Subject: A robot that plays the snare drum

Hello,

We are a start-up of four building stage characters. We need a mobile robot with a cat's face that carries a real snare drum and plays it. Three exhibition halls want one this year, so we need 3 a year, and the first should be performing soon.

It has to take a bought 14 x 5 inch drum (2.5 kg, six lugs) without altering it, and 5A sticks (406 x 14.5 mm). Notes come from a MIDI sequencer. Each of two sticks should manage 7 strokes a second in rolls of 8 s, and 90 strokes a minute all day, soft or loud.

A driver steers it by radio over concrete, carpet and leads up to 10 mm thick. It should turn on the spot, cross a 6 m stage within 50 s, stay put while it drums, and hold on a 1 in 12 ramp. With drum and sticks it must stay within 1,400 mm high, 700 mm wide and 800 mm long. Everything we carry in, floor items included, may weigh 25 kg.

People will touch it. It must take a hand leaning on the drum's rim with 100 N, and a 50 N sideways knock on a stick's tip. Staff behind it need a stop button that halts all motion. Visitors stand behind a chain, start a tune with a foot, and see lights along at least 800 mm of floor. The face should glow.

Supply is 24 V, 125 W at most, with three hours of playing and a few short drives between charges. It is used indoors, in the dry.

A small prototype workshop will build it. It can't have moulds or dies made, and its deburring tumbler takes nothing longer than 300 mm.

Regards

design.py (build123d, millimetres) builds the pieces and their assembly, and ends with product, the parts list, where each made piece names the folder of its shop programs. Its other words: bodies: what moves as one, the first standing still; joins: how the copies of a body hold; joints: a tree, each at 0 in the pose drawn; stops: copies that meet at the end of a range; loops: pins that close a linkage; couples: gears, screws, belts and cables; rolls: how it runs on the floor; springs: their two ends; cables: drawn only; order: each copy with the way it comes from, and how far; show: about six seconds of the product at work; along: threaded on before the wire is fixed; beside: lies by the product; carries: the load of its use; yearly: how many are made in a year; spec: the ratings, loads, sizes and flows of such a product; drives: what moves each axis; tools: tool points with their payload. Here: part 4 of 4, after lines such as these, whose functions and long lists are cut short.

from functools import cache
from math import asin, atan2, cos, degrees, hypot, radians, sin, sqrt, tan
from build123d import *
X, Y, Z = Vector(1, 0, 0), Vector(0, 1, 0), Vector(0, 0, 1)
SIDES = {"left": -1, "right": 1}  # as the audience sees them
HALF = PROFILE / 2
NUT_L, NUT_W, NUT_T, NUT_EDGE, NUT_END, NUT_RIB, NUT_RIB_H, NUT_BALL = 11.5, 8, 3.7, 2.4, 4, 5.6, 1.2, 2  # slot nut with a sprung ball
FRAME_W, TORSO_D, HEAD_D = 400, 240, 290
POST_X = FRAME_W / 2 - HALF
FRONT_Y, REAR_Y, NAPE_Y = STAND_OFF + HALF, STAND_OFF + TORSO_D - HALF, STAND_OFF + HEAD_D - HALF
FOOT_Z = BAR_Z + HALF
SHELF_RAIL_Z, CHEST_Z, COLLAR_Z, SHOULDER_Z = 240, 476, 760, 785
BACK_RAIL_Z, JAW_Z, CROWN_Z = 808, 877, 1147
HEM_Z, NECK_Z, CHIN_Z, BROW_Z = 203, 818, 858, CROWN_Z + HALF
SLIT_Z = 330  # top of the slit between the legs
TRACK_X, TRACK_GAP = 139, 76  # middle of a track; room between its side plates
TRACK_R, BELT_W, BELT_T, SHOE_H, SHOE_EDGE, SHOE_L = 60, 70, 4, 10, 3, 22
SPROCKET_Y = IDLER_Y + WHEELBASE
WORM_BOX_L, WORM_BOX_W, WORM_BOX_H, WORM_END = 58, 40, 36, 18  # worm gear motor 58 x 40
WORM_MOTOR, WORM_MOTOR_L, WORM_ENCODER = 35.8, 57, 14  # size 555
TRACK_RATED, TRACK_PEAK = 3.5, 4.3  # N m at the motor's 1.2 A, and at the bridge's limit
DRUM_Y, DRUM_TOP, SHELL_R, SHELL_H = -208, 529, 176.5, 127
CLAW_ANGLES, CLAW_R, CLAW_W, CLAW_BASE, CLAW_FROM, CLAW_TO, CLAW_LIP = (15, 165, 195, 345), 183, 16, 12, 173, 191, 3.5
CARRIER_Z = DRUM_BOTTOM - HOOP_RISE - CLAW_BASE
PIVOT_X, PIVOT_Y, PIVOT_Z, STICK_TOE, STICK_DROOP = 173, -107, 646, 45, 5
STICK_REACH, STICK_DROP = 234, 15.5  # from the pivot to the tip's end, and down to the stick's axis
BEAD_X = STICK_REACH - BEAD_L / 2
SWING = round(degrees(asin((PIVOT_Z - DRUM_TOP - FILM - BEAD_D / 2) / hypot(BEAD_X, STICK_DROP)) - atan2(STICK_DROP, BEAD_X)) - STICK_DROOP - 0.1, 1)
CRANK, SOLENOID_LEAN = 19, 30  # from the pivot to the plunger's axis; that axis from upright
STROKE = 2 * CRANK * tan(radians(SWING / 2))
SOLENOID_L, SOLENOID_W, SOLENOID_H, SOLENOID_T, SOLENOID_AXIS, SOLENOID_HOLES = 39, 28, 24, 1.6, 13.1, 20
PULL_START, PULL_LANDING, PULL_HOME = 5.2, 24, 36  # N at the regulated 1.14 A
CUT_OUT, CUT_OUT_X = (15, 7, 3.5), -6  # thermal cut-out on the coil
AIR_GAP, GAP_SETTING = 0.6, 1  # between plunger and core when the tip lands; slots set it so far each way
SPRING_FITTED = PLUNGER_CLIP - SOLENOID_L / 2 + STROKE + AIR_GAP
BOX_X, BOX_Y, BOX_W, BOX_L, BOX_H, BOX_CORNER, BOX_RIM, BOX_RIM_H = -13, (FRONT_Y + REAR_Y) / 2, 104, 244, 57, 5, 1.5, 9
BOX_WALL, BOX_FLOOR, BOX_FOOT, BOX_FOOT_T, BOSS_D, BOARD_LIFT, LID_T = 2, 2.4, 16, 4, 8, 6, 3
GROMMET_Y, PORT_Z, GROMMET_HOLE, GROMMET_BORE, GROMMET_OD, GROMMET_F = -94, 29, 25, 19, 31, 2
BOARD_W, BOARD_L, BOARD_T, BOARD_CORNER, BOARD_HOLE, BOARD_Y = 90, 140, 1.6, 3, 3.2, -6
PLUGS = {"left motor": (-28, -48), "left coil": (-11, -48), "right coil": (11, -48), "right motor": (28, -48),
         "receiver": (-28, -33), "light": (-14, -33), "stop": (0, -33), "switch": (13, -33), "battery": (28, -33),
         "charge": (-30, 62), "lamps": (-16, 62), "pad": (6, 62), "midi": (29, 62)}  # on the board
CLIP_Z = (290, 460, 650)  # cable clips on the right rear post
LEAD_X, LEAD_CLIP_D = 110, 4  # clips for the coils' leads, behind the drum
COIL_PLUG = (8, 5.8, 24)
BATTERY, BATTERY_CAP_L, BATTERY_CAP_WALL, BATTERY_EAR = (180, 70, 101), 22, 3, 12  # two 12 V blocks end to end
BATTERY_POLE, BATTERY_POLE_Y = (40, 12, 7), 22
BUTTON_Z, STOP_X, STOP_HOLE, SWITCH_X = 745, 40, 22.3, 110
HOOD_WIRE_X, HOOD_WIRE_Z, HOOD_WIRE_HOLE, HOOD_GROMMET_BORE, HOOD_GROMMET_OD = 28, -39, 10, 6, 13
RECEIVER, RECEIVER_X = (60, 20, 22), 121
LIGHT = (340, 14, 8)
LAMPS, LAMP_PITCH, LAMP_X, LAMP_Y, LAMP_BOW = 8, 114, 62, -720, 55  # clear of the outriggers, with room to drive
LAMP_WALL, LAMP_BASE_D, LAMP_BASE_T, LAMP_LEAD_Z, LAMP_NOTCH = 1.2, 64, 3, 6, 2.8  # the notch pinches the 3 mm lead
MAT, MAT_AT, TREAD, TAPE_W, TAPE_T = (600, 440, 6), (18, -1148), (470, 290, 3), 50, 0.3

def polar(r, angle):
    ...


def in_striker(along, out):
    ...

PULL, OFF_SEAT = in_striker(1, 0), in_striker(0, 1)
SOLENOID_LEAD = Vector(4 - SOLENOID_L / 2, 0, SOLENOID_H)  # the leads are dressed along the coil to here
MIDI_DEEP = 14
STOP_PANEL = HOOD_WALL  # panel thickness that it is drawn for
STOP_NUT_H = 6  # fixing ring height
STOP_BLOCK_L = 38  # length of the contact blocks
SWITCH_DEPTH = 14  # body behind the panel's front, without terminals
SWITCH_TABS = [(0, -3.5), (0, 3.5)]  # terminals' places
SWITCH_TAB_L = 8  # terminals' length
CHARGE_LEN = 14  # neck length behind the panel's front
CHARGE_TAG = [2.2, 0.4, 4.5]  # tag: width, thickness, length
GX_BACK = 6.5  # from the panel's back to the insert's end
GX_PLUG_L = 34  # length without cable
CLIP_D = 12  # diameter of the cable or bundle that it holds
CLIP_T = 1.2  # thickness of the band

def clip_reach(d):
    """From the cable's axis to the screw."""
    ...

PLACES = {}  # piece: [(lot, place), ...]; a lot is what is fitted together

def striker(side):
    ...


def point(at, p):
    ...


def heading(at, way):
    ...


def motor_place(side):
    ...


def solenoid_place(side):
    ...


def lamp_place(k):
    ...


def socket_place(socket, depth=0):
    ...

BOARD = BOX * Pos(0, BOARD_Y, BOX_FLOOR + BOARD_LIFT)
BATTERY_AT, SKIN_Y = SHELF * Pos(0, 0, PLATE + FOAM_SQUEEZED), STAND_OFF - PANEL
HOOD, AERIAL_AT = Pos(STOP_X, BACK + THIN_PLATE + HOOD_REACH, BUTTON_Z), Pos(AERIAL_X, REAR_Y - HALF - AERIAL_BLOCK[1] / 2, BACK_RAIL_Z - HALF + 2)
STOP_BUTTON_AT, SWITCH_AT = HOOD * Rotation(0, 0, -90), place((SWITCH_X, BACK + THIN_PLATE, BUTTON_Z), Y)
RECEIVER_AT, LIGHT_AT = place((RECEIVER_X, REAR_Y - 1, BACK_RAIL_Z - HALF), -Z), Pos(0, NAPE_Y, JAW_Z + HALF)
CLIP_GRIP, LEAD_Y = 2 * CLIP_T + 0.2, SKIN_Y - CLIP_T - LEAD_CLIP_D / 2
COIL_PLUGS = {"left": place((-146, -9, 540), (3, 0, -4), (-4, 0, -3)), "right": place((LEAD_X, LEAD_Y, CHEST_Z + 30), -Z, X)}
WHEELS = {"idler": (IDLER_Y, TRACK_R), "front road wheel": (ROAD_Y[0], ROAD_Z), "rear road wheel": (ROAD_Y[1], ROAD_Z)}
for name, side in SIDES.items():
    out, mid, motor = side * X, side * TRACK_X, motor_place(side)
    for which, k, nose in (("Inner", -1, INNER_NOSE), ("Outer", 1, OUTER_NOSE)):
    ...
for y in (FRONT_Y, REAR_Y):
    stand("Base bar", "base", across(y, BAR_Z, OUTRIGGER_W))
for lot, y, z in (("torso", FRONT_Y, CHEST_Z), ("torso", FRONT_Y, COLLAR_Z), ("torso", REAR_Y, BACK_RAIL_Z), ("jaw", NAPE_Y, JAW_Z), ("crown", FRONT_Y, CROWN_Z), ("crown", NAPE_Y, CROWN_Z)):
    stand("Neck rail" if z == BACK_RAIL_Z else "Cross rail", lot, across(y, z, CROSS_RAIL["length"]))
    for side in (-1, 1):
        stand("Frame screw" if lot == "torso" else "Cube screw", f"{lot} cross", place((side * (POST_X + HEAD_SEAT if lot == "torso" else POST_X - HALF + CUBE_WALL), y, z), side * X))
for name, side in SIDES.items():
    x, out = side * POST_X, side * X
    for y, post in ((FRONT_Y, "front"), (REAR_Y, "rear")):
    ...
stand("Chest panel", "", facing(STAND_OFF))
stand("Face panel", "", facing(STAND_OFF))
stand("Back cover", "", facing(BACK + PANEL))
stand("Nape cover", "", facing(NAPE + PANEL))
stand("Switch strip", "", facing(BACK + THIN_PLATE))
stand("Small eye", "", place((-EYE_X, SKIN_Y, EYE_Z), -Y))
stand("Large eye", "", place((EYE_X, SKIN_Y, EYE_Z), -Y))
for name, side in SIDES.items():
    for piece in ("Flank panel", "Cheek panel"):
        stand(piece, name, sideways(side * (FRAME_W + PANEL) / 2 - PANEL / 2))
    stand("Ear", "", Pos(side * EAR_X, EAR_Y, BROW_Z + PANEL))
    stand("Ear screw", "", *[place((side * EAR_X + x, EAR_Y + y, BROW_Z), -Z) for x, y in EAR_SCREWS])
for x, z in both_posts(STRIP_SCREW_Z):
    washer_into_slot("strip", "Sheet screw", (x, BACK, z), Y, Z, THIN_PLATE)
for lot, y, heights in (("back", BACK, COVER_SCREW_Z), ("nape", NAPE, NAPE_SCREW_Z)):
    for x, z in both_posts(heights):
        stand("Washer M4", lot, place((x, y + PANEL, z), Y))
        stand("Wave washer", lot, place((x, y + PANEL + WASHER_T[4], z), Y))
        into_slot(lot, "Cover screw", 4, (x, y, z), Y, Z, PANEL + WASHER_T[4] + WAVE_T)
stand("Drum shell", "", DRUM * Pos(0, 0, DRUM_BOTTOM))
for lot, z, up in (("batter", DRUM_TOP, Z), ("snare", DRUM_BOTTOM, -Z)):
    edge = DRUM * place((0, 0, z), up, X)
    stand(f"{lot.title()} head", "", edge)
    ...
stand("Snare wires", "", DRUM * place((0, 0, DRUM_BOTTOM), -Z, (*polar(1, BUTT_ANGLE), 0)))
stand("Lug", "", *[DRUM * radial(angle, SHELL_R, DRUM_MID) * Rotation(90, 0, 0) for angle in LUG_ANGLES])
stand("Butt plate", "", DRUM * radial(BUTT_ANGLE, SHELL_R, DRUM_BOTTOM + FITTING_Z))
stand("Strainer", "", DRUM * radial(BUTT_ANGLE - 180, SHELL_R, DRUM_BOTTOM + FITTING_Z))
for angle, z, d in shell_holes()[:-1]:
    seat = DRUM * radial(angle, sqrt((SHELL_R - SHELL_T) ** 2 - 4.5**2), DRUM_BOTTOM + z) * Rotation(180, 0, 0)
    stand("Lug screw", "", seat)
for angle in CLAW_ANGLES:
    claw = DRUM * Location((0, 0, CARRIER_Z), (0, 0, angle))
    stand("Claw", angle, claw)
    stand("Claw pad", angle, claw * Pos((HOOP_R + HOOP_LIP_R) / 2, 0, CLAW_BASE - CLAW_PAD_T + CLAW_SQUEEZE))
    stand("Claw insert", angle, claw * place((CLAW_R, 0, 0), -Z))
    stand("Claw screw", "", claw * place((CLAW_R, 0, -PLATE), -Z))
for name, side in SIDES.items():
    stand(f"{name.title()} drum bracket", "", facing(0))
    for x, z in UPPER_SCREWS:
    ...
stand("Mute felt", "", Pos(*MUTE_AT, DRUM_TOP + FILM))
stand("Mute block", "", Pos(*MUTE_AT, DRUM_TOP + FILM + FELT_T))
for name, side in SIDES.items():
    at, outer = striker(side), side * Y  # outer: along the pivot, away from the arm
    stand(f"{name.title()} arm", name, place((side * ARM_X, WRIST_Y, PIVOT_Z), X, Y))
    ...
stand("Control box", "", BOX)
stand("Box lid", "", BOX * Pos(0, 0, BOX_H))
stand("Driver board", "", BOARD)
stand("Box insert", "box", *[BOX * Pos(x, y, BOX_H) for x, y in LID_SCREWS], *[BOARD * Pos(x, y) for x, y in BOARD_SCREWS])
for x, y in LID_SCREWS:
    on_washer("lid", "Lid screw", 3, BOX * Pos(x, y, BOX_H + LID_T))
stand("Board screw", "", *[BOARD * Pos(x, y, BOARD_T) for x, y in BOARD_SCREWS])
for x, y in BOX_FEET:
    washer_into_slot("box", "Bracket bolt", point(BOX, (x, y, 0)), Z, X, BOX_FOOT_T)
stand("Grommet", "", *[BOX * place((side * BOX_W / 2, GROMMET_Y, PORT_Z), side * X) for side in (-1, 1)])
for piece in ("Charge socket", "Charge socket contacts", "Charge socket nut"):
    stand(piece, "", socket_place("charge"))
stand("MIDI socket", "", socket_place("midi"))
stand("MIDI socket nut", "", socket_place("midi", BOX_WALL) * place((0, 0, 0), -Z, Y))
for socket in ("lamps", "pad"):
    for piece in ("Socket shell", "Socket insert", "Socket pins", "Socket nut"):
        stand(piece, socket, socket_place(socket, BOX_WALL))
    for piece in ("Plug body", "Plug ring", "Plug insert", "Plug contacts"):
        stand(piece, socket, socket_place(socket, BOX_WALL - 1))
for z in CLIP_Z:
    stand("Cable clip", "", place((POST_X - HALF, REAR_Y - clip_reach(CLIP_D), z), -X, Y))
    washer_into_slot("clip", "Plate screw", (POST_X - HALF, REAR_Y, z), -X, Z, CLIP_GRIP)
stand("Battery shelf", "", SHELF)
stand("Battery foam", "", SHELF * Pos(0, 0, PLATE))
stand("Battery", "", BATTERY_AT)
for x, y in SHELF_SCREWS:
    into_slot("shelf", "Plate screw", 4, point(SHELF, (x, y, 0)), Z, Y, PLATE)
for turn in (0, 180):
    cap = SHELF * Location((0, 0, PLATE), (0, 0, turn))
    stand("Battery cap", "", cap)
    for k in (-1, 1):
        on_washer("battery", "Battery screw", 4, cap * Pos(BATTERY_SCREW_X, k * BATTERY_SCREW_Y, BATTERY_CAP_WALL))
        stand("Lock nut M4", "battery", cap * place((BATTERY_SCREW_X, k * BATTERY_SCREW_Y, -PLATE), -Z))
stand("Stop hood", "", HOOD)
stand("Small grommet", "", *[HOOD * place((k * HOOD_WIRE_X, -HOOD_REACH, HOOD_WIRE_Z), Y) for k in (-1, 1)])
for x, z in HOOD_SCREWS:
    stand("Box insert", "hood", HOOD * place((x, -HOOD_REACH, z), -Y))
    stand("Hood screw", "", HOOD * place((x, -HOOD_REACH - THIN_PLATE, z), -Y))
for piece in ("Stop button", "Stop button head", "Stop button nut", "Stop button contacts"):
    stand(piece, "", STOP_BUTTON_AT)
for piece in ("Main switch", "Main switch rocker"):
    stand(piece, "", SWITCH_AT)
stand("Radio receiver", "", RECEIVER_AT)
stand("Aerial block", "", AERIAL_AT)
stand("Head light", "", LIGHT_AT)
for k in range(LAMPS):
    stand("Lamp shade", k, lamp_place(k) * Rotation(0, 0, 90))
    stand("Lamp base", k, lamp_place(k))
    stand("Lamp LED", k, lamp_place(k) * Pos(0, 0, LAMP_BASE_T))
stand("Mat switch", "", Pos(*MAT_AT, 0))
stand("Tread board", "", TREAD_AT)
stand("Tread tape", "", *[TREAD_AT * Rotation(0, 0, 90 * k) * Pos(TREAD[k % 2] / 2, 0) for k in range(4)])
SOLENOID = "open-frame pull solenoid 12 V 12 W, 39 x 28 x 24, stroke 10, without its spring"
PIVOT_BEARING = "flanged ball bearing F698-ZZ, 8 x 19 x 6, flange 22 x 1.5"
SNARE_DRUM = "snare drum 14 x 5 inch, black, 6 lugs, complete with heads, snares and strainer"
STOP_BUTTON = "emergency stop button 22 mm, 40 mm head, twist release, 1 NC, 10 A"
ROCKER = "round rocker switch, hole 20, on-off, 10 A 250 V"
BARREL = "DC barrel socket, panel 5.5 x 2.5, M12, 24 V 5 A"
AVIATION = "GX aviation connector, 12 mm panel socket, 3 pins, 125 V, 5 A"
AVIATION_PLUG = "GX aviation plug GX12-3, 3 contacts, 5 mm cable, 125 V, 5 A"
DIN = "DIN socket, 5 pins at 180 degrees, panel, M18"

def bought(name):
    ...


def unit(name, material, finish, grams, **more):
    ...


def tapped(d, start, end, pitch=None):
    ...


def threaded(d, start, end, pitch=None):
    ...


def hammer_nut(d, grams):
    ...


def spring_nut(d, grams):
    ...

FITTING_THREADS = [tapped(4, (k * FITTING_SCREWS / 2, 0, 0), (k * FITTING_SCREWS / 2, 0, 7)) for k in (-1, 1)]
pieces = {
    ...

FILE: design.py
    "Solenoid frame": unit(SOLENOID, "zinc steel", "zinc steel", 38, threads=[tapped(3, (k * SOLENOID_HOLES / 2, 0, 0), (k * SOLENOID_HOLES / 2, 0, SOLENOID_T)) for k in (-1, 1)]),
    "Solenoid coil": unit(SOLENOID, "copper wire", "black tape", 58),
    "Solenoid plunger": unit(SOLENOID, "nickel-plated steel", "steel", 27),
    "Thermal cut-out": unit("bimetal thermal cut-out 80 C, normally closed, 5 A, 15 x 7 x 3.5", "PBT", "white plastic", 1),
    "Batter head": unit(SNARE_DRUM, "PET", "white plastic", 110),
    "Snare head": unit(SNARE_DRUM, "PET", "clear", 85),
    "Batter hoop": unit(SNARE_DRUM, "mild steel", "chrome", 510),
    "Snare hoop": unit(SNARE_DRUM, "mild steel", "chrome", 508),
    "Snare wires": unit(SNARE_DRUM, "spring steel", "steel", 55, flexible=True),
    "Butt plate": unit(SNARE_DRUM, "zinc", "chrome", 35, threads=FITTING_THREADS),
    "Strainer": unit(SNARE_DRUM, "zinc", "chrome", 95, threads=FITTING_THREADS),
    "Tension rod": unit(SNARE_DRUM, "mild steel", "chrome", 7.2, threads=[threaded(5, -10, -40)]),
    "Battery": unit("sealed lead-acid battery pack 24 V 4.5 Ah, two 12 V blocks, with a fused lead, 10 A", "ABS", "black plastic", 2800),
    "Radio receiver": unit("radio control receiver 2.4 GHz, 5 V, PPM output", "ABS", "white plastic", 18),
    "Head light": unit("LED light bar 24 V 6 W in an aluminium channel", "aluminium", "white plastic", 55),
    "Stop button": unit(STOP_BUTTON, "pa6", "black plastic", 14, threads=[threaded(22, -13, -0.5, 1.5)]),
    "Stop button head": unit(STOP_BUTTON, "pa6", "red plastic", 14),
    "Stop button nut": unit(STOP_BUTTON, "pa6", "grey plastic", 4, threads=[tapped(22, (0, 0, -STOP_PANEL - STOP_NUT_H), (0, 0, -STOP_PANEL), 1.5)]),
    "Stop button contacts": unit(STOP_BUTTON, "pa6", "grey plastic", 17),
    "Main switch": unit(ROCKER, "pa6", "black plastic", 4.1),
    "Main switch rocker": unit(ROCKER, "pc", "black plastic", 1.6),
    "Charge socket": unit(BARREL, "pa6, glass-filled", "black plastic", 2, threads=[threaded(12, -14, 0, 1)]),
    "Charge socket contacts": unit(BARREL, "brass, nickel-plated", "nickel", 0.55),
    "Charge socket nut": unit(BARREL, "brass, nickel-plated", "nickel", 2, threads=[tapped(12, (0, 0, -6.3), (0, 0, -2), 1)]),
    "Socket shell": unit(AVIATION, "zinc alloy, nickel plated", "nickel", 5.2, threads=[threaded(12, 0, 9.5, 1)]),
    "Socket insert": unit(AVIATION, "phenolic", "black plastic", 0.6),
    "Socket pins": unit(AVIATION, "brass, silver plated", "brass", 0.3),
    "Socket nut": unit(AVIATION, "brass, nickel plated", "nickel", 1, threads=[tapped(12, (0, 0, 2), (0, 0, 4), 1)]),
    "Plug body": unit(AVIATION_PLUG, "zinc alloy, nickel plated", "nickel", 7.9),
    "Plug ring": unit(AVIATION_PLUG, "zinc alloy, nickel plated", "nickel", 3.6, threads=[tapped(12, (0, 0, 3.5), (0, 0, 10.1), 1)]),
    "Plug insert": unit(AVIATION_PLUG, "phenolic", "black plastic", 0.6),
    "Plug contacts": unit(AVIATION_PLUG, "brass, silver plated", "brass", 0.36),
    "Coil plug": unit("JST SM plug and socket, 2 poles, 3 A", "pa6", "black plastic", 1),
    "Lead clip": unit("nylon P-clip 4 mm, 10 wide, M4, black", "pa6", "black plastic", 0.55, flexible=True),
    "Cable clip": unit("nylon P-clip 12 mm, 10 wide, M4, black", "pa6", "black plastic", 0.95, flexible=True),
    "MIDI socket": unit(DIN, "zinc alloy", "nickel", 12, threads=[threaded(18, -14, 0, 0.75)]),
    "MIDI socket nut": unit(DIN, "brass", "nickel", 3, threads=[tapped(18, (0, 0, 0), (0, 0, 3), 0.75)]),
    "Grommet": unit("rubber grommet for a 25 mm hole, 25 x 19, 2 mm panel", "rubber", "black rubber", 3, flexible=True),
    "Small grommet": unit("rubber grommet for a 10 mm hole, 10 x 6, 2 mm panel", "rubber", "black rubber", 0.6, flexible=True),
    "Corner cube": unit("three-way corner cube for profile 20", "aluminium", "aluminium", 12),
    "Corner bracket": unit("corner bracket 2028 for profile 20, die-cast", "aluminium", "aluminium", 12),
    "Hammer nut M4": hammer_nut(4, 1.2),
    "Hammer nut M5": hammer_nut(5, 1),
    "Spring nut M4": spring_nut(4, 2.4),
    "Spring nut M5": spring_nut(5, 2.2),
    "Rail cap": unit("end cap for profile 20 x 20, for a centre screw", "pa6", "#e8a84c plastic", 1.3),
    "Rubber foot": unit("rubber foot 20 x 10 with a steel washer inside, for an M5 screw", "rubber", "black rubber", 4),
    "Pivot clip": bought("DIN6799 6"),
    "Wing screw": unit("wing screw M4 x 10, DIN 316, zinc steel", "mild steel", "zinc steel", 3.5, threads=[threaded(4, -10, 0)]),
    "Crank pin": unit("hardened dowel pin 3 m6 x 10, steel, ISO 8734", "hardened steel, 60 HRC", "ground steel", 0.55),
    "Key pin": unit("slotted spring pin ISO 8752 2.5 x 18, heavy duty, 4.38 kN", "spring steel", "oiled spring steel", 0.42, flexible=True),
    "Drive pin": unit("slotted spring pin ISO 8752 4 x 28, heavy duty, 11.24 kN", "spring steel", "oiled spring steel", 1.65, flexible=True),
    "Pivot bearing inner ring": unit(PIVOT_BEARING, "bearing steel", "steel", 2.4),
    "Pivot bearing outer ring": unit(PIVOT_BEARING, "bearing steel", "steel", 6),
    "Wheel bearing inner ring": bought("BEARING 608"),
    "Wheel bearing outer ring": bought("BEARING 608"),
    "Axle bearing inner ring": bought("BEARING 6001"),
    "Axle bearing outer ring": bought("BEARING 6001"),
    "Post screw": bought("ISO4762 M5x45"),
    "Frame screw": bought("ISO4762 M5x25"),
    "Rail screw": bought("ISO4762 M5x20"),
    "Fork bolt": bought("ISO4762 M4x40"),
    "Anvil screw": bought("ISO4762 M4x10"),
    "Solenoid screw": bought("ISO4762 M3x6"),
    "Clamp screw": bought("ISO4762 M3x16"),
    "Cube screw": bought("ISO7380 M5x12"),
    "Bracket screw": bought("ISO7380 M5x8"),
    "Axle screw": bought("ISO7380 M5x16"),
    "Plate screw": bought("ISO7380 M4x8"),
    "Claw screw": bought("ISO7380 M4x8"),
    "Sheet screw": bought("ISO7380 M4x8"),
    "Cover screw": bought("ISO7380 M4x6"),
    "Nose screw": bought("ISO7380 M5x12"),
    "Motor screw": bought("ISO7380 M4x8"),
    "Mount screw": bought("ISO7380 M4x10"),
    "Bracket bolt": bought("ISO7380 M4x10"),
    "Cap screw": bought("ISO7380 M4x12"),
    "Lug screw": unit(SNARE_DRUM, "mild steel", "zinc steel", 2, threads=[threaded(4, 0, -11)]),
    "Battery screw": bought("ISO7380 M4x16"),
    "Lid screw": bought("ISO7380 M3x8"),
    "Board screw": bought("ISO7380 M3x6"),
    "Hood screw": bought("ISO7380 M3x6"),
    "Ear screw": bought("TAPPING 2.9x9.5"),
    "Set screw": bought("ISO4026 M4x8"),
    "Lock nut M4": bought("ISO10511 M4"),
    "Rail washer": unit("small washer ISO 7092 M5, 9 x 1", "mild steel", "zinc steel", 0.33),
    "Wave washer": bought("DIN137 M4"),
    "Washer M3": bought("ISO7089 M3"),
    "Washer M4": bought("ISO7089 M4"),
    "Rod washer": unit(SNARE_DRUM, "mild steel", "zinc steel", 0.44),
    "Box insert": bought("INSERT M3x4"),
    "Clamp insert": bought("INSERT M3x6"),
    "Claw insert": bought("INSERT M4x6"),
}
for piece, entry in pieces.items():
    if "bought" not in entry:
        entry["folder"] = piece.lower().replace(" ", "_")


def found(piece, *lots):
    """Name and place of the piece's copies in these lots, or of all."""
    return [(f"{piece}-{k + 1}", at) for k, (lot, at) in enumerate(PLACES[piece]) if lot in lots or not lots]


def names(piece, *lots):
    return [name for name, _ in found(piece, *lots)]


def one(piece, *lots):
    return names(piece, *lots)[0]


def put(what, way=None, travel=40):
    """One step: these copies, or this group, come in from this way."""
    step = {"put": [what] if isinstance(what, str) else what}
    return [step if way is None else {**step, "from": way, "travel": travel}]


def fit(piece, *lots, way=Z, travel=None):
    """Each copy comes in from this way of its own; those that come the same way share a step."""
    steps = {}
    for name, at in found(piece, *lots):
        steps.setdefault(tuple(round(v, 6) for v in heading(at, way)), []).append(name)
    return [step for way, batch in steps.items() for step in put(batch, way, travel or 50)]


def screw_on(piece, thread, *lots):
    """Washers, then their screws."""
    return [*fit(f"Washer M{thread}", *lots), *fit(piece, *lots)]


def drop_in(thread, *lots):
    """Hammer nuts go into their slots and turn a quarter."""
    return [{**put(name, heading(at, Z), 10)[0], "turn": {"at": at.position, "axis": heading(at, Z), "angle": 90}} for name, at in found(f"Hammer nut M{thread}", *lots)]


def slide_in(nuts, way, end):
    """Spring nuts are pushed along their slots from the profile's open end, and stay where they are left."""
    return [step for name, at in nuts for step in put(name, way, end - at.position.dot(way) + NUT_L)]


def upright(*lots):
    """The spring nuts of these lots that sit in upright slots, the lowest first."""
    nuts = [nut for thread in (4, 5) for nut in found(f"Spring nut M{thread}", *lots)]
    return sorted([(name, at) for name, at in nuts if heading(at, X).Z > 0.5], key=lambda nut: nut[1].position.Z)


def lying(*lots):
    """Those that sit in level slots, from left to right."""
    return sorted([(name, at) for name, at in found("Spring nut M4", *lots) if heading(at, X).Z < 0.5], key=lambda nut: nut[1].position.X)


def bracket_screws():
    """They come in through the bracket's open side, then along their axis."""
    corners = [at for _, at in found("Corner bracket") for _ in range(2)]
    return [{"put": [name], "path": [heading(at, Z) * 9, heading(corner, X + Z) * 30]} for (name, at), corner in zip(found("Bracket screw"), corners)]


def together(*parts, lot=""):
    """The parts of one bought unit."""
    return [one(piece, lot) for piece in parts]


def press_in(piece, lot, way=Z):
    (inner, at), outer = found(f"{piece} inner ring", lot)[0], one(f"{piece} outer ring", lot)
    return put([inner, outer], heading(at, way), 40)


def group(name, way, travel, *steps):
    return [{"group": name, "steps": [step for some in steps for step in some]}, *put(f"@{name}", way, travel)]


def led_in(name, path, *steps):
    """A group that reaches its place by several straight moves, listed from there outward."""
    return [group(name, None, 0, *steps)[0], {"put": [f"@{name}"], "path": path}]


def track_steps(name, side):
    """In service, a motor comes off inward by its four flange screws alone; the coupling parts by itself, at any angle. For a belt, the outrigger comes off by its two rail screws; then two post screws and
    three axle screws free the outer rail with its plate, while the corner brackets keep the posts; road wheels and idler come out, and the belt hangs loose.
    Each plate is set flush with its rail's top, and the outer side is tightened last, when the axle has centred it."""
    out, inner, outer = side * X, f"{name} inner", f"{name} outer"

    def side_frame(which, lot):
        way = -out if which == "Outer" else out
        return [*put(one(f"{which} rail", name)), *fit("Rail cap", lot), *fit("Nose screw", lot), *drop_in(4, lot),
                *put(one(f"{which} plate", name), way), *fit("Plate screw", lot), *fit("Anvil screw", lot), *fit("Lock nut M4", lot)]

    def wheel_steps(wheel):
        """A wheel enters the slack belt clear of the lugs, and is then pushed to its holes."""
        lot, aside = f"{name} {wheel}", [out * 8, Y * 60] if wheel == "idler" else [Z * 12]
        return led_in(lot, [*aside, out * 90], put(one("Idler" if wheel == "idler" else "Road wheel", lot)), press_in("Wheel bearing", f"{lot} inner"), put(one("Wheel axle", lot), out, 80),
                      press_in("Wheel bearing", f"{lot} outer"), fit("Wheel spacer", f"{lot} inner", f"{lot} outer"))

    return [side_frame("Inner", inner), put(one("Motor mount", name), -out), fit("Mount screw", f"{name} plate"),
            group(f"{name} axle", out, 100, put(one("Drive axle", name)), put(one("Sprocket", name), out, 80), fit("Drive pin", name, travel=70), press_in("Axle bearing", inner, -Z), press_in("Axle bearing", outer),
                  put(one("Axle hub", name), -out, 15), fit("Set screw", f"{name} axle"), put(one("Coupling disc", name), -out, 10)),
            group(f"{name} motor", -out, 25, put([one("Gear motor", name), one("Motor shaft", name)]), put(one("Motor flange", name), out), fit("Motor screw", name),
                  put(one("Motor hub", name), out, 15), fit("Set screw", f"{name} motor")),
            fit("Mount screw", f"{name} flange"),
            [{"put": [one("Track belt", name)], "in_place": "wound"}],  # the limp belt is hung round the sprocket while the other wheels are out
            *[wheel_steps(wheel) for wheel in WHEELS], put(one("Eccentric", inner), -out), fit("Axle screw", inner),
            group(f"{name} outer side", out, 40, side_frame("Outer", outer), put(one("Bearing cap", name), out), fit("Cap screw", name)),
            put(one("Eccentric", outer), out), fit("Axle screw", outer)]


def arm_steps(name, side):
    at = striker(side)
    down, outer, pull = heading(at, -Z), heading(at, side * Y), heading(at, PULL)
    return [put(one(f"{name.title()} fork")), press_in("Pivot bearing", f"{name} -1"), press_in("Pivot bearing", f"{name} 1"), fit("Fork sleeve", name), put(one("Stop pad", name), down),
            group(f"{name} solenoid", heading(at, OFF_SEAT), 40, put([one("Solenoid frame", name), one("Solenoid coil", name)]), fit("Thermal cut-out", name)), screw_on("Solenoid screw", 3, f"{name} solenoid"),
            group(f"{name} plunger", -pull, 70, put(one("Solenoid plunger", name)), put(one("Return spring", name), pull)),
            group(f"{name} holder", -pull, 60, put(one("Stick holder", name)), fit("Clamp insert", name), put(one("Crank", name), -down), fit("Key pin", name)),
            fit("Pivot pin", name), fit("Pivot clip", name, way=-X, travel=15), fit("Crank pin", name),
            put(one(f"{name.title()} arm"), -outer), screw_on("Fork bolt", 4, f"{name} fork"), fit("Lock nut M4", f"{name} fork"),
            put(one("Drumstick", name), down), put(one("Clamp cap", name), down), screw_on("Clamp screw", 3, f"{name} clamp")]


# Screws that clamp metal on metal and have no lock nut or wave washer get medium thread locker. Those that pass through or go into plastic get none:
# the covers' have wave washers. The crank's slot is greased.
order = [
    # tracks and base
    *group("left track", None, 0, *track_steps("left", -1)), *group("right track", X, 100, *track_steps("right", 1)),
    *[step for k, bar in enumerate(names("Base bar")) for step in group(f"base bar {k + 1}", Z, 40, put(bar), drop_in(5, "base")[k::2])],
    *[step for name, side in SIDES.items() for step in group(f"{name} outrigger", side * X, 40, put(one("Outrigger", name)), put(names("Outrigger post", name), -Z), fit("Frame screw", f"{name} outrigger"),
                                                             fit("Rubber foot", name, travel=30), fit("Nose screw", f"{name} outrigger", travel=30))],
    *fit("Rail washer"), *fit("Rail screw"),
    # torso and head frame
    *put([one(f"{name.title()} {post} post") for name in SIDES for post in ("front", "rear")], Z), *fit("Post screw"),
    *slide_in(upright("gusset", "left arm", "right arm"), Z, CROWN_Z), *slide_in(upright("bracket", "clip", "back", "strip"), Z, CROWN_Z),
    *[step for name, side in SIDES.items() for step in (*put(one("Side rail", name), side * X),
                                                        *group(f"{name} shoulder", side * X, 40, put(names("Side rail", name)[1]), slide_in(lying(f"{name} arm"), Y, REAR_Y)))], *fit("Frame screw", "side"),
    *group("chest rail", -Y, 40, put(one("Cross rail", "torso")), slide_in(lying("gusset", "lead"), X, POST_X)),
    *put(names("Cross rail", "torso")[1], -Y), *put(one("Neck rail"), Y), *fit("Frame screw", "torso cross"),
    *drop_in(5, "bracket"), *fit("Corner bracket", way=(X + Z).normalized(), travel=30), *bracket_screws(),
    *put(names("Jaw rail"), Z), *fit("Frame screw", "jaw"), *put(names("Corner cube", "jaw"), Y), *fit("Cube screw", "jaw side"),
    *put(names("Cross rail", "jaw"), Y), *fit("Cube screw", "jaw cross"), *put(names("Head rail", "nape"), Z), *fit("Cube screw", "jaw upright"),
    *slide_in(upright("nape"), Z, CROWN_Z), *put(names("Corner cube", "crown"), Z), *fit("Cube screw", "crown upright"),
    *put(names("Head rail", "crown"), Z), *put(names("Cross rail", "crown"), Z), *fit("Cube screw", "crown side", "crown cross"),
    # electrics
    *drop_in(4, "box", "shelf"),
    *group("control box", Z, 30, put(one("Control box")), fit("Box insert", "box"), fit("Grommet", travel=20), put(one("Driver board"), Z, 70), fit("Board screw", travel=60),
           put(together("Charge socket", "Charge socket contacts"), Y), put(one("MIDI socket"), Y), put([one("Charge socket nut"), one("MIDI socket nut")], -Y, 20),
           *[put(together("Socket shell", "Socket insert", "Socket pins", lot=socket), -Y, 15) for socket in ("lamps", "pad")], fit("Socket nut"), put(one("Box lid"), Z), screw_on("Lid screw", 3, "lid")),
    *screw_on("Bracket bolt", 4, "box"),
    *led_in("battery shelf", [Z * 15, -Y * 30, X * FRAME_W], put(one("Battery shelf")), put(one("Battery foam"), Z), put(one("Battery"), Z), put(names("Battery cap"), Z, 110),
           screw_on("Battery screw", 4, "battery"), fit("Lock nut M4", "battery")),
    *[{"put": [name], "path": [Z * 20, X * at.position.X]} for name, at in found("Plate screw", "shelf")],
    *put(one("Radio receiver"), -Y), *put(one("Aerial block"), -Y), *put(one("Head light"), Z),
    *group("switch strip", Y, 70, put(one("Switch strip")), fit("Small grommet", travel=20),
           group("stop hood", Y, 30, put(one("Stop hood")), fit("Box insert", "hood"), put([one("Stop button"), one("Stop button head")], Z),
                 [{"put": [one(piece)], "path": [-Z * drop, -Y * 70]} for piece, drop in (("Stop button nut", 12), ("Stop button contacts", 2))]), fit("Hood screw"),
           put([one("Main switch"), one("Main switch rocker")], Y)), *screw_on("Sheet screw", 4, "strip"),
    *fit("Cable clip"), *screw_on("Plate screw", 4, "clip"),
    # skin
    *put(one("Chest panel"), -Y),
    *group("face", (Z - Y).normalized(), 60, put(one("Face panel")), put([one("Small eye"), one("Large eye")], -Y), put(names("Ear"), Z), fit("Ear screw")),
    *[step for name, side in SIDES.items() for step in put([one("Flank panel", name), one("Cheek panel", name)], side * X)],
    *fit("Skin spacer", travel=10), *put(names("Gusset packer"), -Y, 10),
    # drum
    *fit("Lead clip"), *screw_on("Sheet screw", 4, "lead"),
    *put([one("Left drum bracket"), one("Right drum bracket")], -Y), *fit("Bracket bolt", "gusset"), *put(names("Coil plug"), -Y, 15),
    *group("drum", Z, 60, put([name for piece, entry in pieces.items() if entry.get("bought") == SNARE_DRUM for name in names(piece)]),
           *[group(f"claw {a}", (*polar(1, a), 0), 30, put(one("Claw", a)), fit("Claw insert", a), fit("Claw pad", a, way=-X)) for a in CLAW_ANGLES]),
    *fit("Claw screw"), *group("mute", Z, 40, put(one("Mute block")), put(one("Mute felt"), -Z)),
    # arms, rear covers, lamps and pad
    *[step for name, side in SIDES.items() for step in (*group(f"{name} arm", side * X, 60, *arm_steps(name, side)), *fit("Bracket bolt", f"{name} arm"), *fit("Wave washer", f"{name} arm"), *fit("Wing screw", f"{name} arm"))],
    *put([one("Back cover"), one("Nape cover")], Y), *fit("Washer M4", "back", "nape"), *fit("Wave washer", "back", "nape"), *fit("Cover screw"),
    *[step for k in range(LAMPS) for step in group(f"lamp {k + 1}", Z, 40, put(one("Lamp base", k)), fit("Lamp LED", k), fit("Lamp shade", k))],
    *group("floor pad", Z, 40, put(one("Mat switch")), fit("Tread board"), fit("Tread tape")),
    *[step for socket in ("lamps", "pad") for step in put(together("Plug body", "Plug ring", "Plug insert", "Plug contacts", lot=socket), Y)],
]

bodies, joints, loops, couples, stops, springs, drives, tools, loads = {"frame": []}, [], [], [], [], [], [], [], []
joins = [
    # Panels, receiver and light are held by elastic double-sided tape, whose thickness isn't drawn
    *[[one(piece), one(f"{name.title()} front post"), "glue"] for piece in ("Chest panel", "Face panel") for name in SIDES],
    *[[one(piece, name), one(f"{name.title()} front post"), "glue"] for piece in ("Flank panel", "Cheek panel") for name in SIDES],
    *[[one("Flank panel", name), one(f"{name.title()} rear post"), "glue"] for name in SIDES],
    *[[cheek, rail, "glue"] for cheek, rail in zip(names("Cheek panel"), names("Head rail", "nape"))],
    *[[one("Face panel"), rail, "glue"] for rail in names("Cross rail", "crown")],
    *[[one(eye), one("Face panel"), "glue"] for eye in ("Small eye", "Large eye")],
    *[[one(piece), one("Neck rail"), "glue"] for piece in ("Radio receiver", "Aerial block")], [one("Head light"), one("Cross rail", "jaw"), "glue"],
    [one("Main switch"), one("Switch strip"), "snap"], *[[grommet, one("Control box"), "snap"] for grommet in names("Grommet")],
    *[[grommet, one("Switch strip"), "snap"] for grommet in names("Small grommet")],
    *[[insert, shell, "press"] for insert, shell in zip(names("Socket insert"), names("Socket shell"))],
    *[[insert, one(piece), "press"] for piece, lot in (("Control box", "box"), ("Stop hood", "hood")) for insert in names("Box insert", lot)],
    *[[one("Claw insert", a), one("Claw", a), "press"] for a in CLAW_ANGLES],
    *[[one("Claw pad", a), one("Claw", a), "glue"] for a in CLAW_ANGLES], [one("Battery foam"), one("Battery shelf"), "glue"],
    [one("Mute felt"), one("Mute block"), "glue"], [one("Mute felt"), one("Batter head"), "glue"],  # taped down, or it would walk off the beaten head
    *[[one(piece, k), one("Lamp base", k), "glue"] for piece in ("Lamp shade", "Lamp LED") for k in range(LAMPS)],
    *[[tape, one(piece), "glue"] for tape in names("Tread tape") for piece in ("Tread board", "Mat switch")],
]
for name, side in SIDES.items():
    # One track: the motor turns the sprocket, whose bars push the belt's lugs; the belt turns the other wheels.
    track, ends = f"{name} track", (f"{name} inner", f"{name} outer")
    bodies[f"{name} sprocket"] = [*[one(piece, name) for piece in ("Sprocket", "Drive axle", "Drive pin", "Axle hub", "Coupling disc", "Motor hub", "Motor shaft")],
                                  *names("Set screw", f"{name} motor", f"{name} axle"), *names("Axle bearing inner ring", *ends)]
    joints.append({"name": track, "type": "hinge", "on": "frame", "moves": f"{name} sprocket", "at": (side * TRACK_X, SPROCKET_Y, TRACK_R), "axis": X})
    drives.append({"joint": track, "by": [one("Gear motor", name), one("Motor shaft", name)], "rated": TRACK_RATED, "peak": TRACK_PEAK, "speed": 180})
    joins += [[one("Drive pin", name), one(piece, name), "press"] for piece in ("Drive axle", "Sprocket")]
    joins += [[ring, one("Drive axle", name), "press"] for ring in names("Axle bearing inner ring", *ends)]
    for wheel, (y, z) in WHEELS.items():
        lot = f"{name} {wheel}"
        rim, rings = one("Idler" if wheel == "idler" else "Road wheel", lot), names("Wheel bearing outer ring", f"{lot} inner", f"{lot} outer")
        bodies[lot] = [rim, *rings]
        joins += [[ring, rim, "press"] for ring in rings]
        joints.append({"name": lot, "type": "hinge", "on": "frame", "moves": lot, "at": (side * TRACK_X, y, z), "axis": X})
        couples.append({"follows": lot, "drive": track, "between": [rim, one("Sprocket", name)], "belt": one("Track belt", name)})

    # One striker: the plunger's pin pulls the crank; the spring lifts the stick back against its pad.
    # The coil's current is regulated, so that hot or cold, on 21 to 28 V, a 64 ms pulse lands the tip at 3.5 m/s. With the head's rebound that gives
    # 8 strokes a second, in rolls of 10 s at most, whose later pulses are trimmed to the drum, 35 to 50 ms; at 1.2 J a stroke the coil's 3 W allow 2 a second without end.
    at, coil, stick, plunger = striker(side), solenoid_place(side), f"{name} stick", f"{name} plunger"
    fork, cheeks = one(f"{name.title()} fork"), (f"{name} -1", f"{name} 1")
    bodies[stick] = [*[one(piece, name) for piece in ("Stick holder", "Drumstick", "Clamp cap", "Crank", "Key pin", "Pivot pin", "Pivot clip")], *names("Clamp screw", f"{name} clamp"),
                     *names("Washer M3", f"{name} clamp"), *names("Clamp insert", name), *names("Pivot bearing inner ring", *cheeks)]
    bodies[plunger] = [one("Solenoid plunger", name), one("Crank pin", name)]
    joints.append({"name": stick, "type": "hinge", "on": "frame", "moves": stick, "at": at.position, "axis": heading(at, Y), "range": [0, SWING]})
    joints.append({"name": plunger, "type": "slide", "on": "frame", "moves": plunger, "at": point(coil, (0, 0, SOLENOID_AXIS)), "axis": heading(coil, -X), "range": [0, STROKE + AIR_GAP]})
    loops.append({"between": [stick, plunger], "type": "slot", "at": point(at, in_striker(-STROKE / 2, CRANK)), "axis": heading(at, Y), "along": heading(at, in_striker(-STROKE / 2, CRANK).normalized())})
    stops += [{"joint": stick, "at": 0, "between": [one("Stick holder", name), one("Stop pad", name)]}, {"joint": stick, "at": SWING, "between": [one("Drumstick", name), one("Batter head")]}]
    springs.append({"copy": one("Return spring", name), "from": ["frame", point(coil, (SOLENOID_L / 2, 0, SOLENOID_AXIS))], "to": [plunger, point(coil, (SOLENOID_L / 2 + SPRING_FITTED, 0, SOLENOID_AXIS))]})
    drives.append({"joint": stick, "by": [one("Solenoid frame", name), one("Solenoid plunger", name)], "rated": PULL_START * CRANK / 1000, "peak": PULL_LANDING * CRANK / 1000, "speed": 880})
    tools.append({"on": one("Drumstick", name), "at": point(at, (BEAD_X, 0, -STICK_DROP)), "payload_kg": 0})  # the payload is the drum, which the frame carries
    loads += [{"joint": track, "newton_metres": TRACK_PEAK}, {"joint": stick, "newton_metres": PULL_HOME * CRANK / 1000},
              {"on": one("Drumstick", name), "newtons": 50, "way": heading(at, side * Y), "at": point(at, (BEAD_X, 0, -STICK_DROP))}]  # a knock on the tip
    joins += [[part, one("Stick holder", name), "press"] for part in (one("Pivot pin", name), one("Key pin", name), *names("Clamp insert", name))]
    joins += [[part, fork, "press"] for part in (*names("Pivot bearing outer ring", *cheeks), *names("Fork sleeve", name))]
    joins += [[one("Key pin", name), one("Crank", name), "press"], [one("Thermal cut-out", name), one("Solenoid coil", name), "glue"]]
    joins += [[one("Stop pad", name), fork, "glue"], [one("Crank pin", name), one("Solenoid plunger", name), "press"]]


def cable(d, finish, *corners, radius=None):
    """A lead by way of these corners, each rounded to four diameters or to this radius."""
    points = [Vector(corner) for corner in corners]
    ways = [(b - a).normalized() for a, b in zip(points, points[1:])]
    through = [["frame", points[0], ways[0]]]
    for corner, into, out in zip(points[1:], ways, ways[1:]):
        setback = (radius or 4 * d) * tan(radians(into.get_angle(out) / 2))
        through += [["frame", corner - into * setback, into], ["frame", corner + out * setback, out]]
    return {"d": d, "finish": finish, "through": [*through, ["frame", points[-1], ways[-1]]]}


def leaving(at, start, way, length=16):
    """The first two corners of a lead that leaves a piece at this point of its own."""
    return point(at, start), point(at, Vector(start) + way * length)


def onto_plug(plug, z, pin=0):
    end = point(BOARD, (PLUGS[plug][0] + pin, PLUGS[plug][1], BOARD_T))
    return (end.X, end.Y, z), end


def into_box(side, angle, plug, pin=0):
    """Through a grommet, at this angle round its bore or in its middle, and down onto a plug of the board."""
    dy, dz = (0, 0) if angle is None else polar(6, angle)
    y, z = BOX_Y + GROMMET_Y + dy, FOOT_Z + PORT_Z + dz
    above, end = onto_plug(plug, z, pin)
    return (BOX_X + side * (BOX_W / 2 + 40), y, z), (end.X, y, z), above, end


def down_post(angle, top=CLIP_Z[-1] + 30):
    """Through the clips on the right rear post, at this angle round the bundle or in its middle."""
    dx, dy = (0, 0) if angle is None else polar(3.7, angle)
    return [(POST_X - HALF - CLIP_T - CLIP_D / 2 + dx, REAR_Y - clip_reach(CLIP_D) + dy, z) for z in (top, SHELF_RAIL_Z - 20)]


def down_chest(side):
    """Through the clip behind the drum, and in through the slit between the legs."""
    return (side * LEAD_X, LEAD_Y, CHEST_Z - 25), (side * 105, -10, CARRIER_Z), (side * 55, -12, SLIT_Z - 25), (side * 55, 30, SLIT_Z - 40), (BOX_X + side * (BOX_W / 2 + 40), 32, HEM_Z + 25)


def coil_wires(name, slack, beyond=()):
    """Both wires of a striker's coil, one by way of its cut-out, side by side: round this slack, through its plug, and on to the board."""
    side, plug = SIDES[name], COIL_PLUGS[name]
    way = [*slack, point(plug, -Z * COIL_PLUG[2]), *([point(plug, Z * COIL_PLUG[2]), *beyond] if beyond else []), *down_chest(side)]
    return [cable(1.8, WHITE_LEAD, *leaving(solenoid_place(side), start, Z, SOLENOID_H + 17 - start.Z), *[Vector(corner) + X * k for corner in way],
                  *into_box(side, 225 + 10 * k, f"{name} coil", 1.25 * k), radius=8) for k, start in ((-1, SOLENOID_LEAD), (1, Vector(CUT_OUT_X - CUT_OUT[0] / 2 + 1, 0, SOLENOID_H + CUT_OUT[2])))]

def to_rear_socket(socket):
    """Up from the floor behind the robot into a plug on the box."""
    end, bend_point = leaving(socket_place(socket, BOX_WALL - 1), (0, 0, GX_PLUG_L - 10), Z, 70)
    return (end.X - 50, bend_point.Y + 70, 2), bend_point, end


def lamp_link(k):
    return cable(3, WHITE_LEAD, *leaving(lamp_place(k), (9, 0, LAMP_LEAD_Z), X, 40), *leaving(lamp_place(k + 1), (-9, 0, LAMP_LEAD_Z), -X, 40)[::-1], radius=60)


BLACK_LEAD, RED_LEAD, WHITE_LEAD, GREY_LEAD = "black rubber", "red plastic", "white plastic", "dark grey plastic"
ENCODER_END, STOP_TERMINAL, SWITCH_TAB_END = (WORM_END - WORM_BOX_L - WORM_MOTOR_L - WORM_ENCODER, 0, -WORM_BOX_H / 2), STOP_BLOCK_L / 2 - 6, -SWITCH_DEPTH - SWITCH_TAB_L

# Rails
#   +24V   lead-acid pack (21 to 27.6 V), 10 A, through fuse F1 (7.5 A) and the main switch: converter, head light, stop button
#   DRIVE  +24V through the stop button's own contact (10 A) and relay K1 (16 A) in series: 5.3 A at most for both coils and both motors
#   +5V    converter U1, 1 A: controller, receiver, encoders, MIDI input, lamps (0.5 A)
# Loads and inputs
#   track motors   H-bridges U3, U4, limited to 1.5 A; a six-core lead each, with the encoder's 5 V, 0 V, A and B. The worms are the brakes.
#   striker coils  bridges U5, U6 regulate them to 1.14 A, and are off in reset; an 80 C cut-out on each coil is in series with it; two wires each, with a plug, down the chest
#   head light     MOSFET Q3, 0.25 A; twin lead on the right rear post
#   stop button    cuts DRIVE and K1's coil; two wires on the post, as for the main switch. Released, it only charges DRIVE through 470 ohms (59 mA);
#                  Q1 closes K1 when DRIVE has risen and the driver has armed the robot anew
#   receiver       PPM input; three-core lead on the post
#   lamps, pad     data output and switch input; three-core leads to the GX12 sockets
#   MIDI           optocoupler U2; twin lead from its socket
#   charger        an outside 24 V 1.2 A lead-acid float charger, through fuse F2 and a blocking diode; twin lead from its socket
# A lead of several cores is drawn as one cable that ends on its plug
cables = [
    cable(4, RED_LEAD, *leaving(BATTERY_AT, (0, BATTERY_POLE_Y, BATTERY[2] + BATTERY_POLE[2]), Z, 25), *down_post(None, CLIP_Z[0] + 90), *into_box(1, None, "battery")),
    *[cable(2.5, RED_LEAD, *leaving(SWITCH_AT, (*tab, SWITCH_TAB_END), -Z, 18), *down_post(60 * k), *into_box(1, 45 * k, "switch", 2 - 4 * k)) for k, tab in enumerate(SWITCH_TABS)],
    *[cable(2.5, BLACK_LEAD, *leaving(HOOD, (k * STOP_TERMINAL, 0, HOOD_WIRE_Z), k * X, HOOD_WIRE_X - STOP_TERMINAL), (STOP_X + k * HOOD_WIRE_X, REAR_Y - 16 + 4 * k, BUTTON_Z + HOOD_WIRE_Z),
            *down_post(150 - 30 * k, BUTTON_Z + HOOD_WIRE_Z), *into_box(1, 292.5 + 22.5 * k, "stop", 4 * k)) for k in (-1, 1)],
    cable(3, BLACK_LEAD, *leaving(RECEIVER_AT, (20, RECEIVER[1] / 2, RECEIVER[2] / 2), Y, 22), *down_post(240), *into_box(1, 135, "receiver")),
    cable(3, BLACK_LEAD, *leaving(LIGHT_AT, (LIGHT[0] / 2 - 5, -LIGHT[1] / 2, LIGHT[2] / 2), -Y, 70), *down_post(300), *into_box(1, 180, "light")),
    *[cable(4, BLACK_LEAD, *leaving(motor_place(side), ENCODER_END, -X, 20), *into_box(side, 90, f"{name} motor")) for name, side in SIDES.items()],
    *coil_wires("left", [(-146, -70, PIVOT_Z - 40)], [(-LEAD_X, LEAD_Y, CHEST_Z + 25)]),
    *coil_wires("right", [(160, -98, PIVOT_Z + 74), (190, -92, PIVOT_Z + 88), (216, -76, PIVOT_Z + 70), (188, -40, PIVOT_Z + 36), (176, -20, PIVOT_Z - 34), (128, -12, DRUM_TOP + 52), (LEAD_X - 2, -9, DRUM_TOP + 24)]),
    *[cable(3, BLACK_LEAD, point(socket_place(socket), (0, 0, -depth)), *onto_plug(socket, FOOT_Z + PORT_Z)) for socket, depth in (("charge", CHARGE_LEN + CHARGE_TAG[2]), ("lamps", BOX_WALL + GX_BACK), ("pad", BOX_WALL + GX_BACK), ("midi", MIDI_DEEP))],
    *[lamp_link(k) for k in range(LAMPS - 1)],
    cable(3, GREY_LEAD, *leaving(lamp_place(0), (-9, 0, LAMP_LEAD_Z), -X, 70), (-391, -270, 2), (-330, -160, 2), (-304, -40, 2), (-304, 150, 2), (-278, 330, 2), (-220, 420, 2), *to_rear_socket("lamps"), radius=30),
    cable(4, WHITE_LEAD, *leaving(Pos(*MAT_AT), (-MAT[0] / 2, MAT[1] / 2 - 12, MAT[2] / 2), -X, 130), (-490, -820, 2), (-485, -640, 2), (-620, -320, 2), (-440, -140, 2), (-290, -85, 2),
          (-262, 50, 2), (-270, 280, 2), (-235, 460, 2), *to_rear_socket("pad"), radius=45),
]


def beats(count, start=0, end=0):
    """Single strokes, hand after hand, while the robot drives from start to end."""
    return [{"move": {"left stick": SWING * (k % 2), "right stick": SWING * (1 - k % 2), "roll": start + (end - start) * k / count}, "seconds": 0.2, "steady": start != end} for k in range(1, count + 1)]


def both_sticks(angle):
    return {"move": {f"{name} stick": angle for name in SIDES}, "seconds": 0.25}


product = {
    "name": "Snare cat, a drum-playing tracked robot",
    "yearly": 3,
    "pieces": pieces,
    "bodies": bodies,
    "joins": joins,
    "joints": joints,
    "stops": stops,
    "loops": loops,
    "couples": couples,
    "springs": springs,
    "drives": drives,
    "tools": tools,
    "rolls": {"along": -Y, "wheels": [[f"{name} track", one("Sprocket", name)] for name in SIDES]},
    "cables": cables,
    "order": order,
    "carries": [{"on": [one("Batter hoop")], "newtons": 100}],  # a hand that leans on the drum; on the rim's very front it would tip the robot onto its front feet from 127 N
    "beside": [*names("Lamp shade"), *names("Lamp base"), *names("Lamp LED"), one("Mat switch"), one("Tread board"), *names("Tread tape")],
    "show": [{"light": True, "seconds": 0.3}, *beats(8), *beats(8, 0, 200), *beats(8, 200, 0), both_sticks(0), both_sticks(SWING), both_sticks(0)],
    "spec": {
        "grams": 24000,
        "size": [None, None, 1250],
        "volts": 24,
        "watts": 125,  # both coils, both motors at their limit, and all lights
        "loads": loads,
    },
}
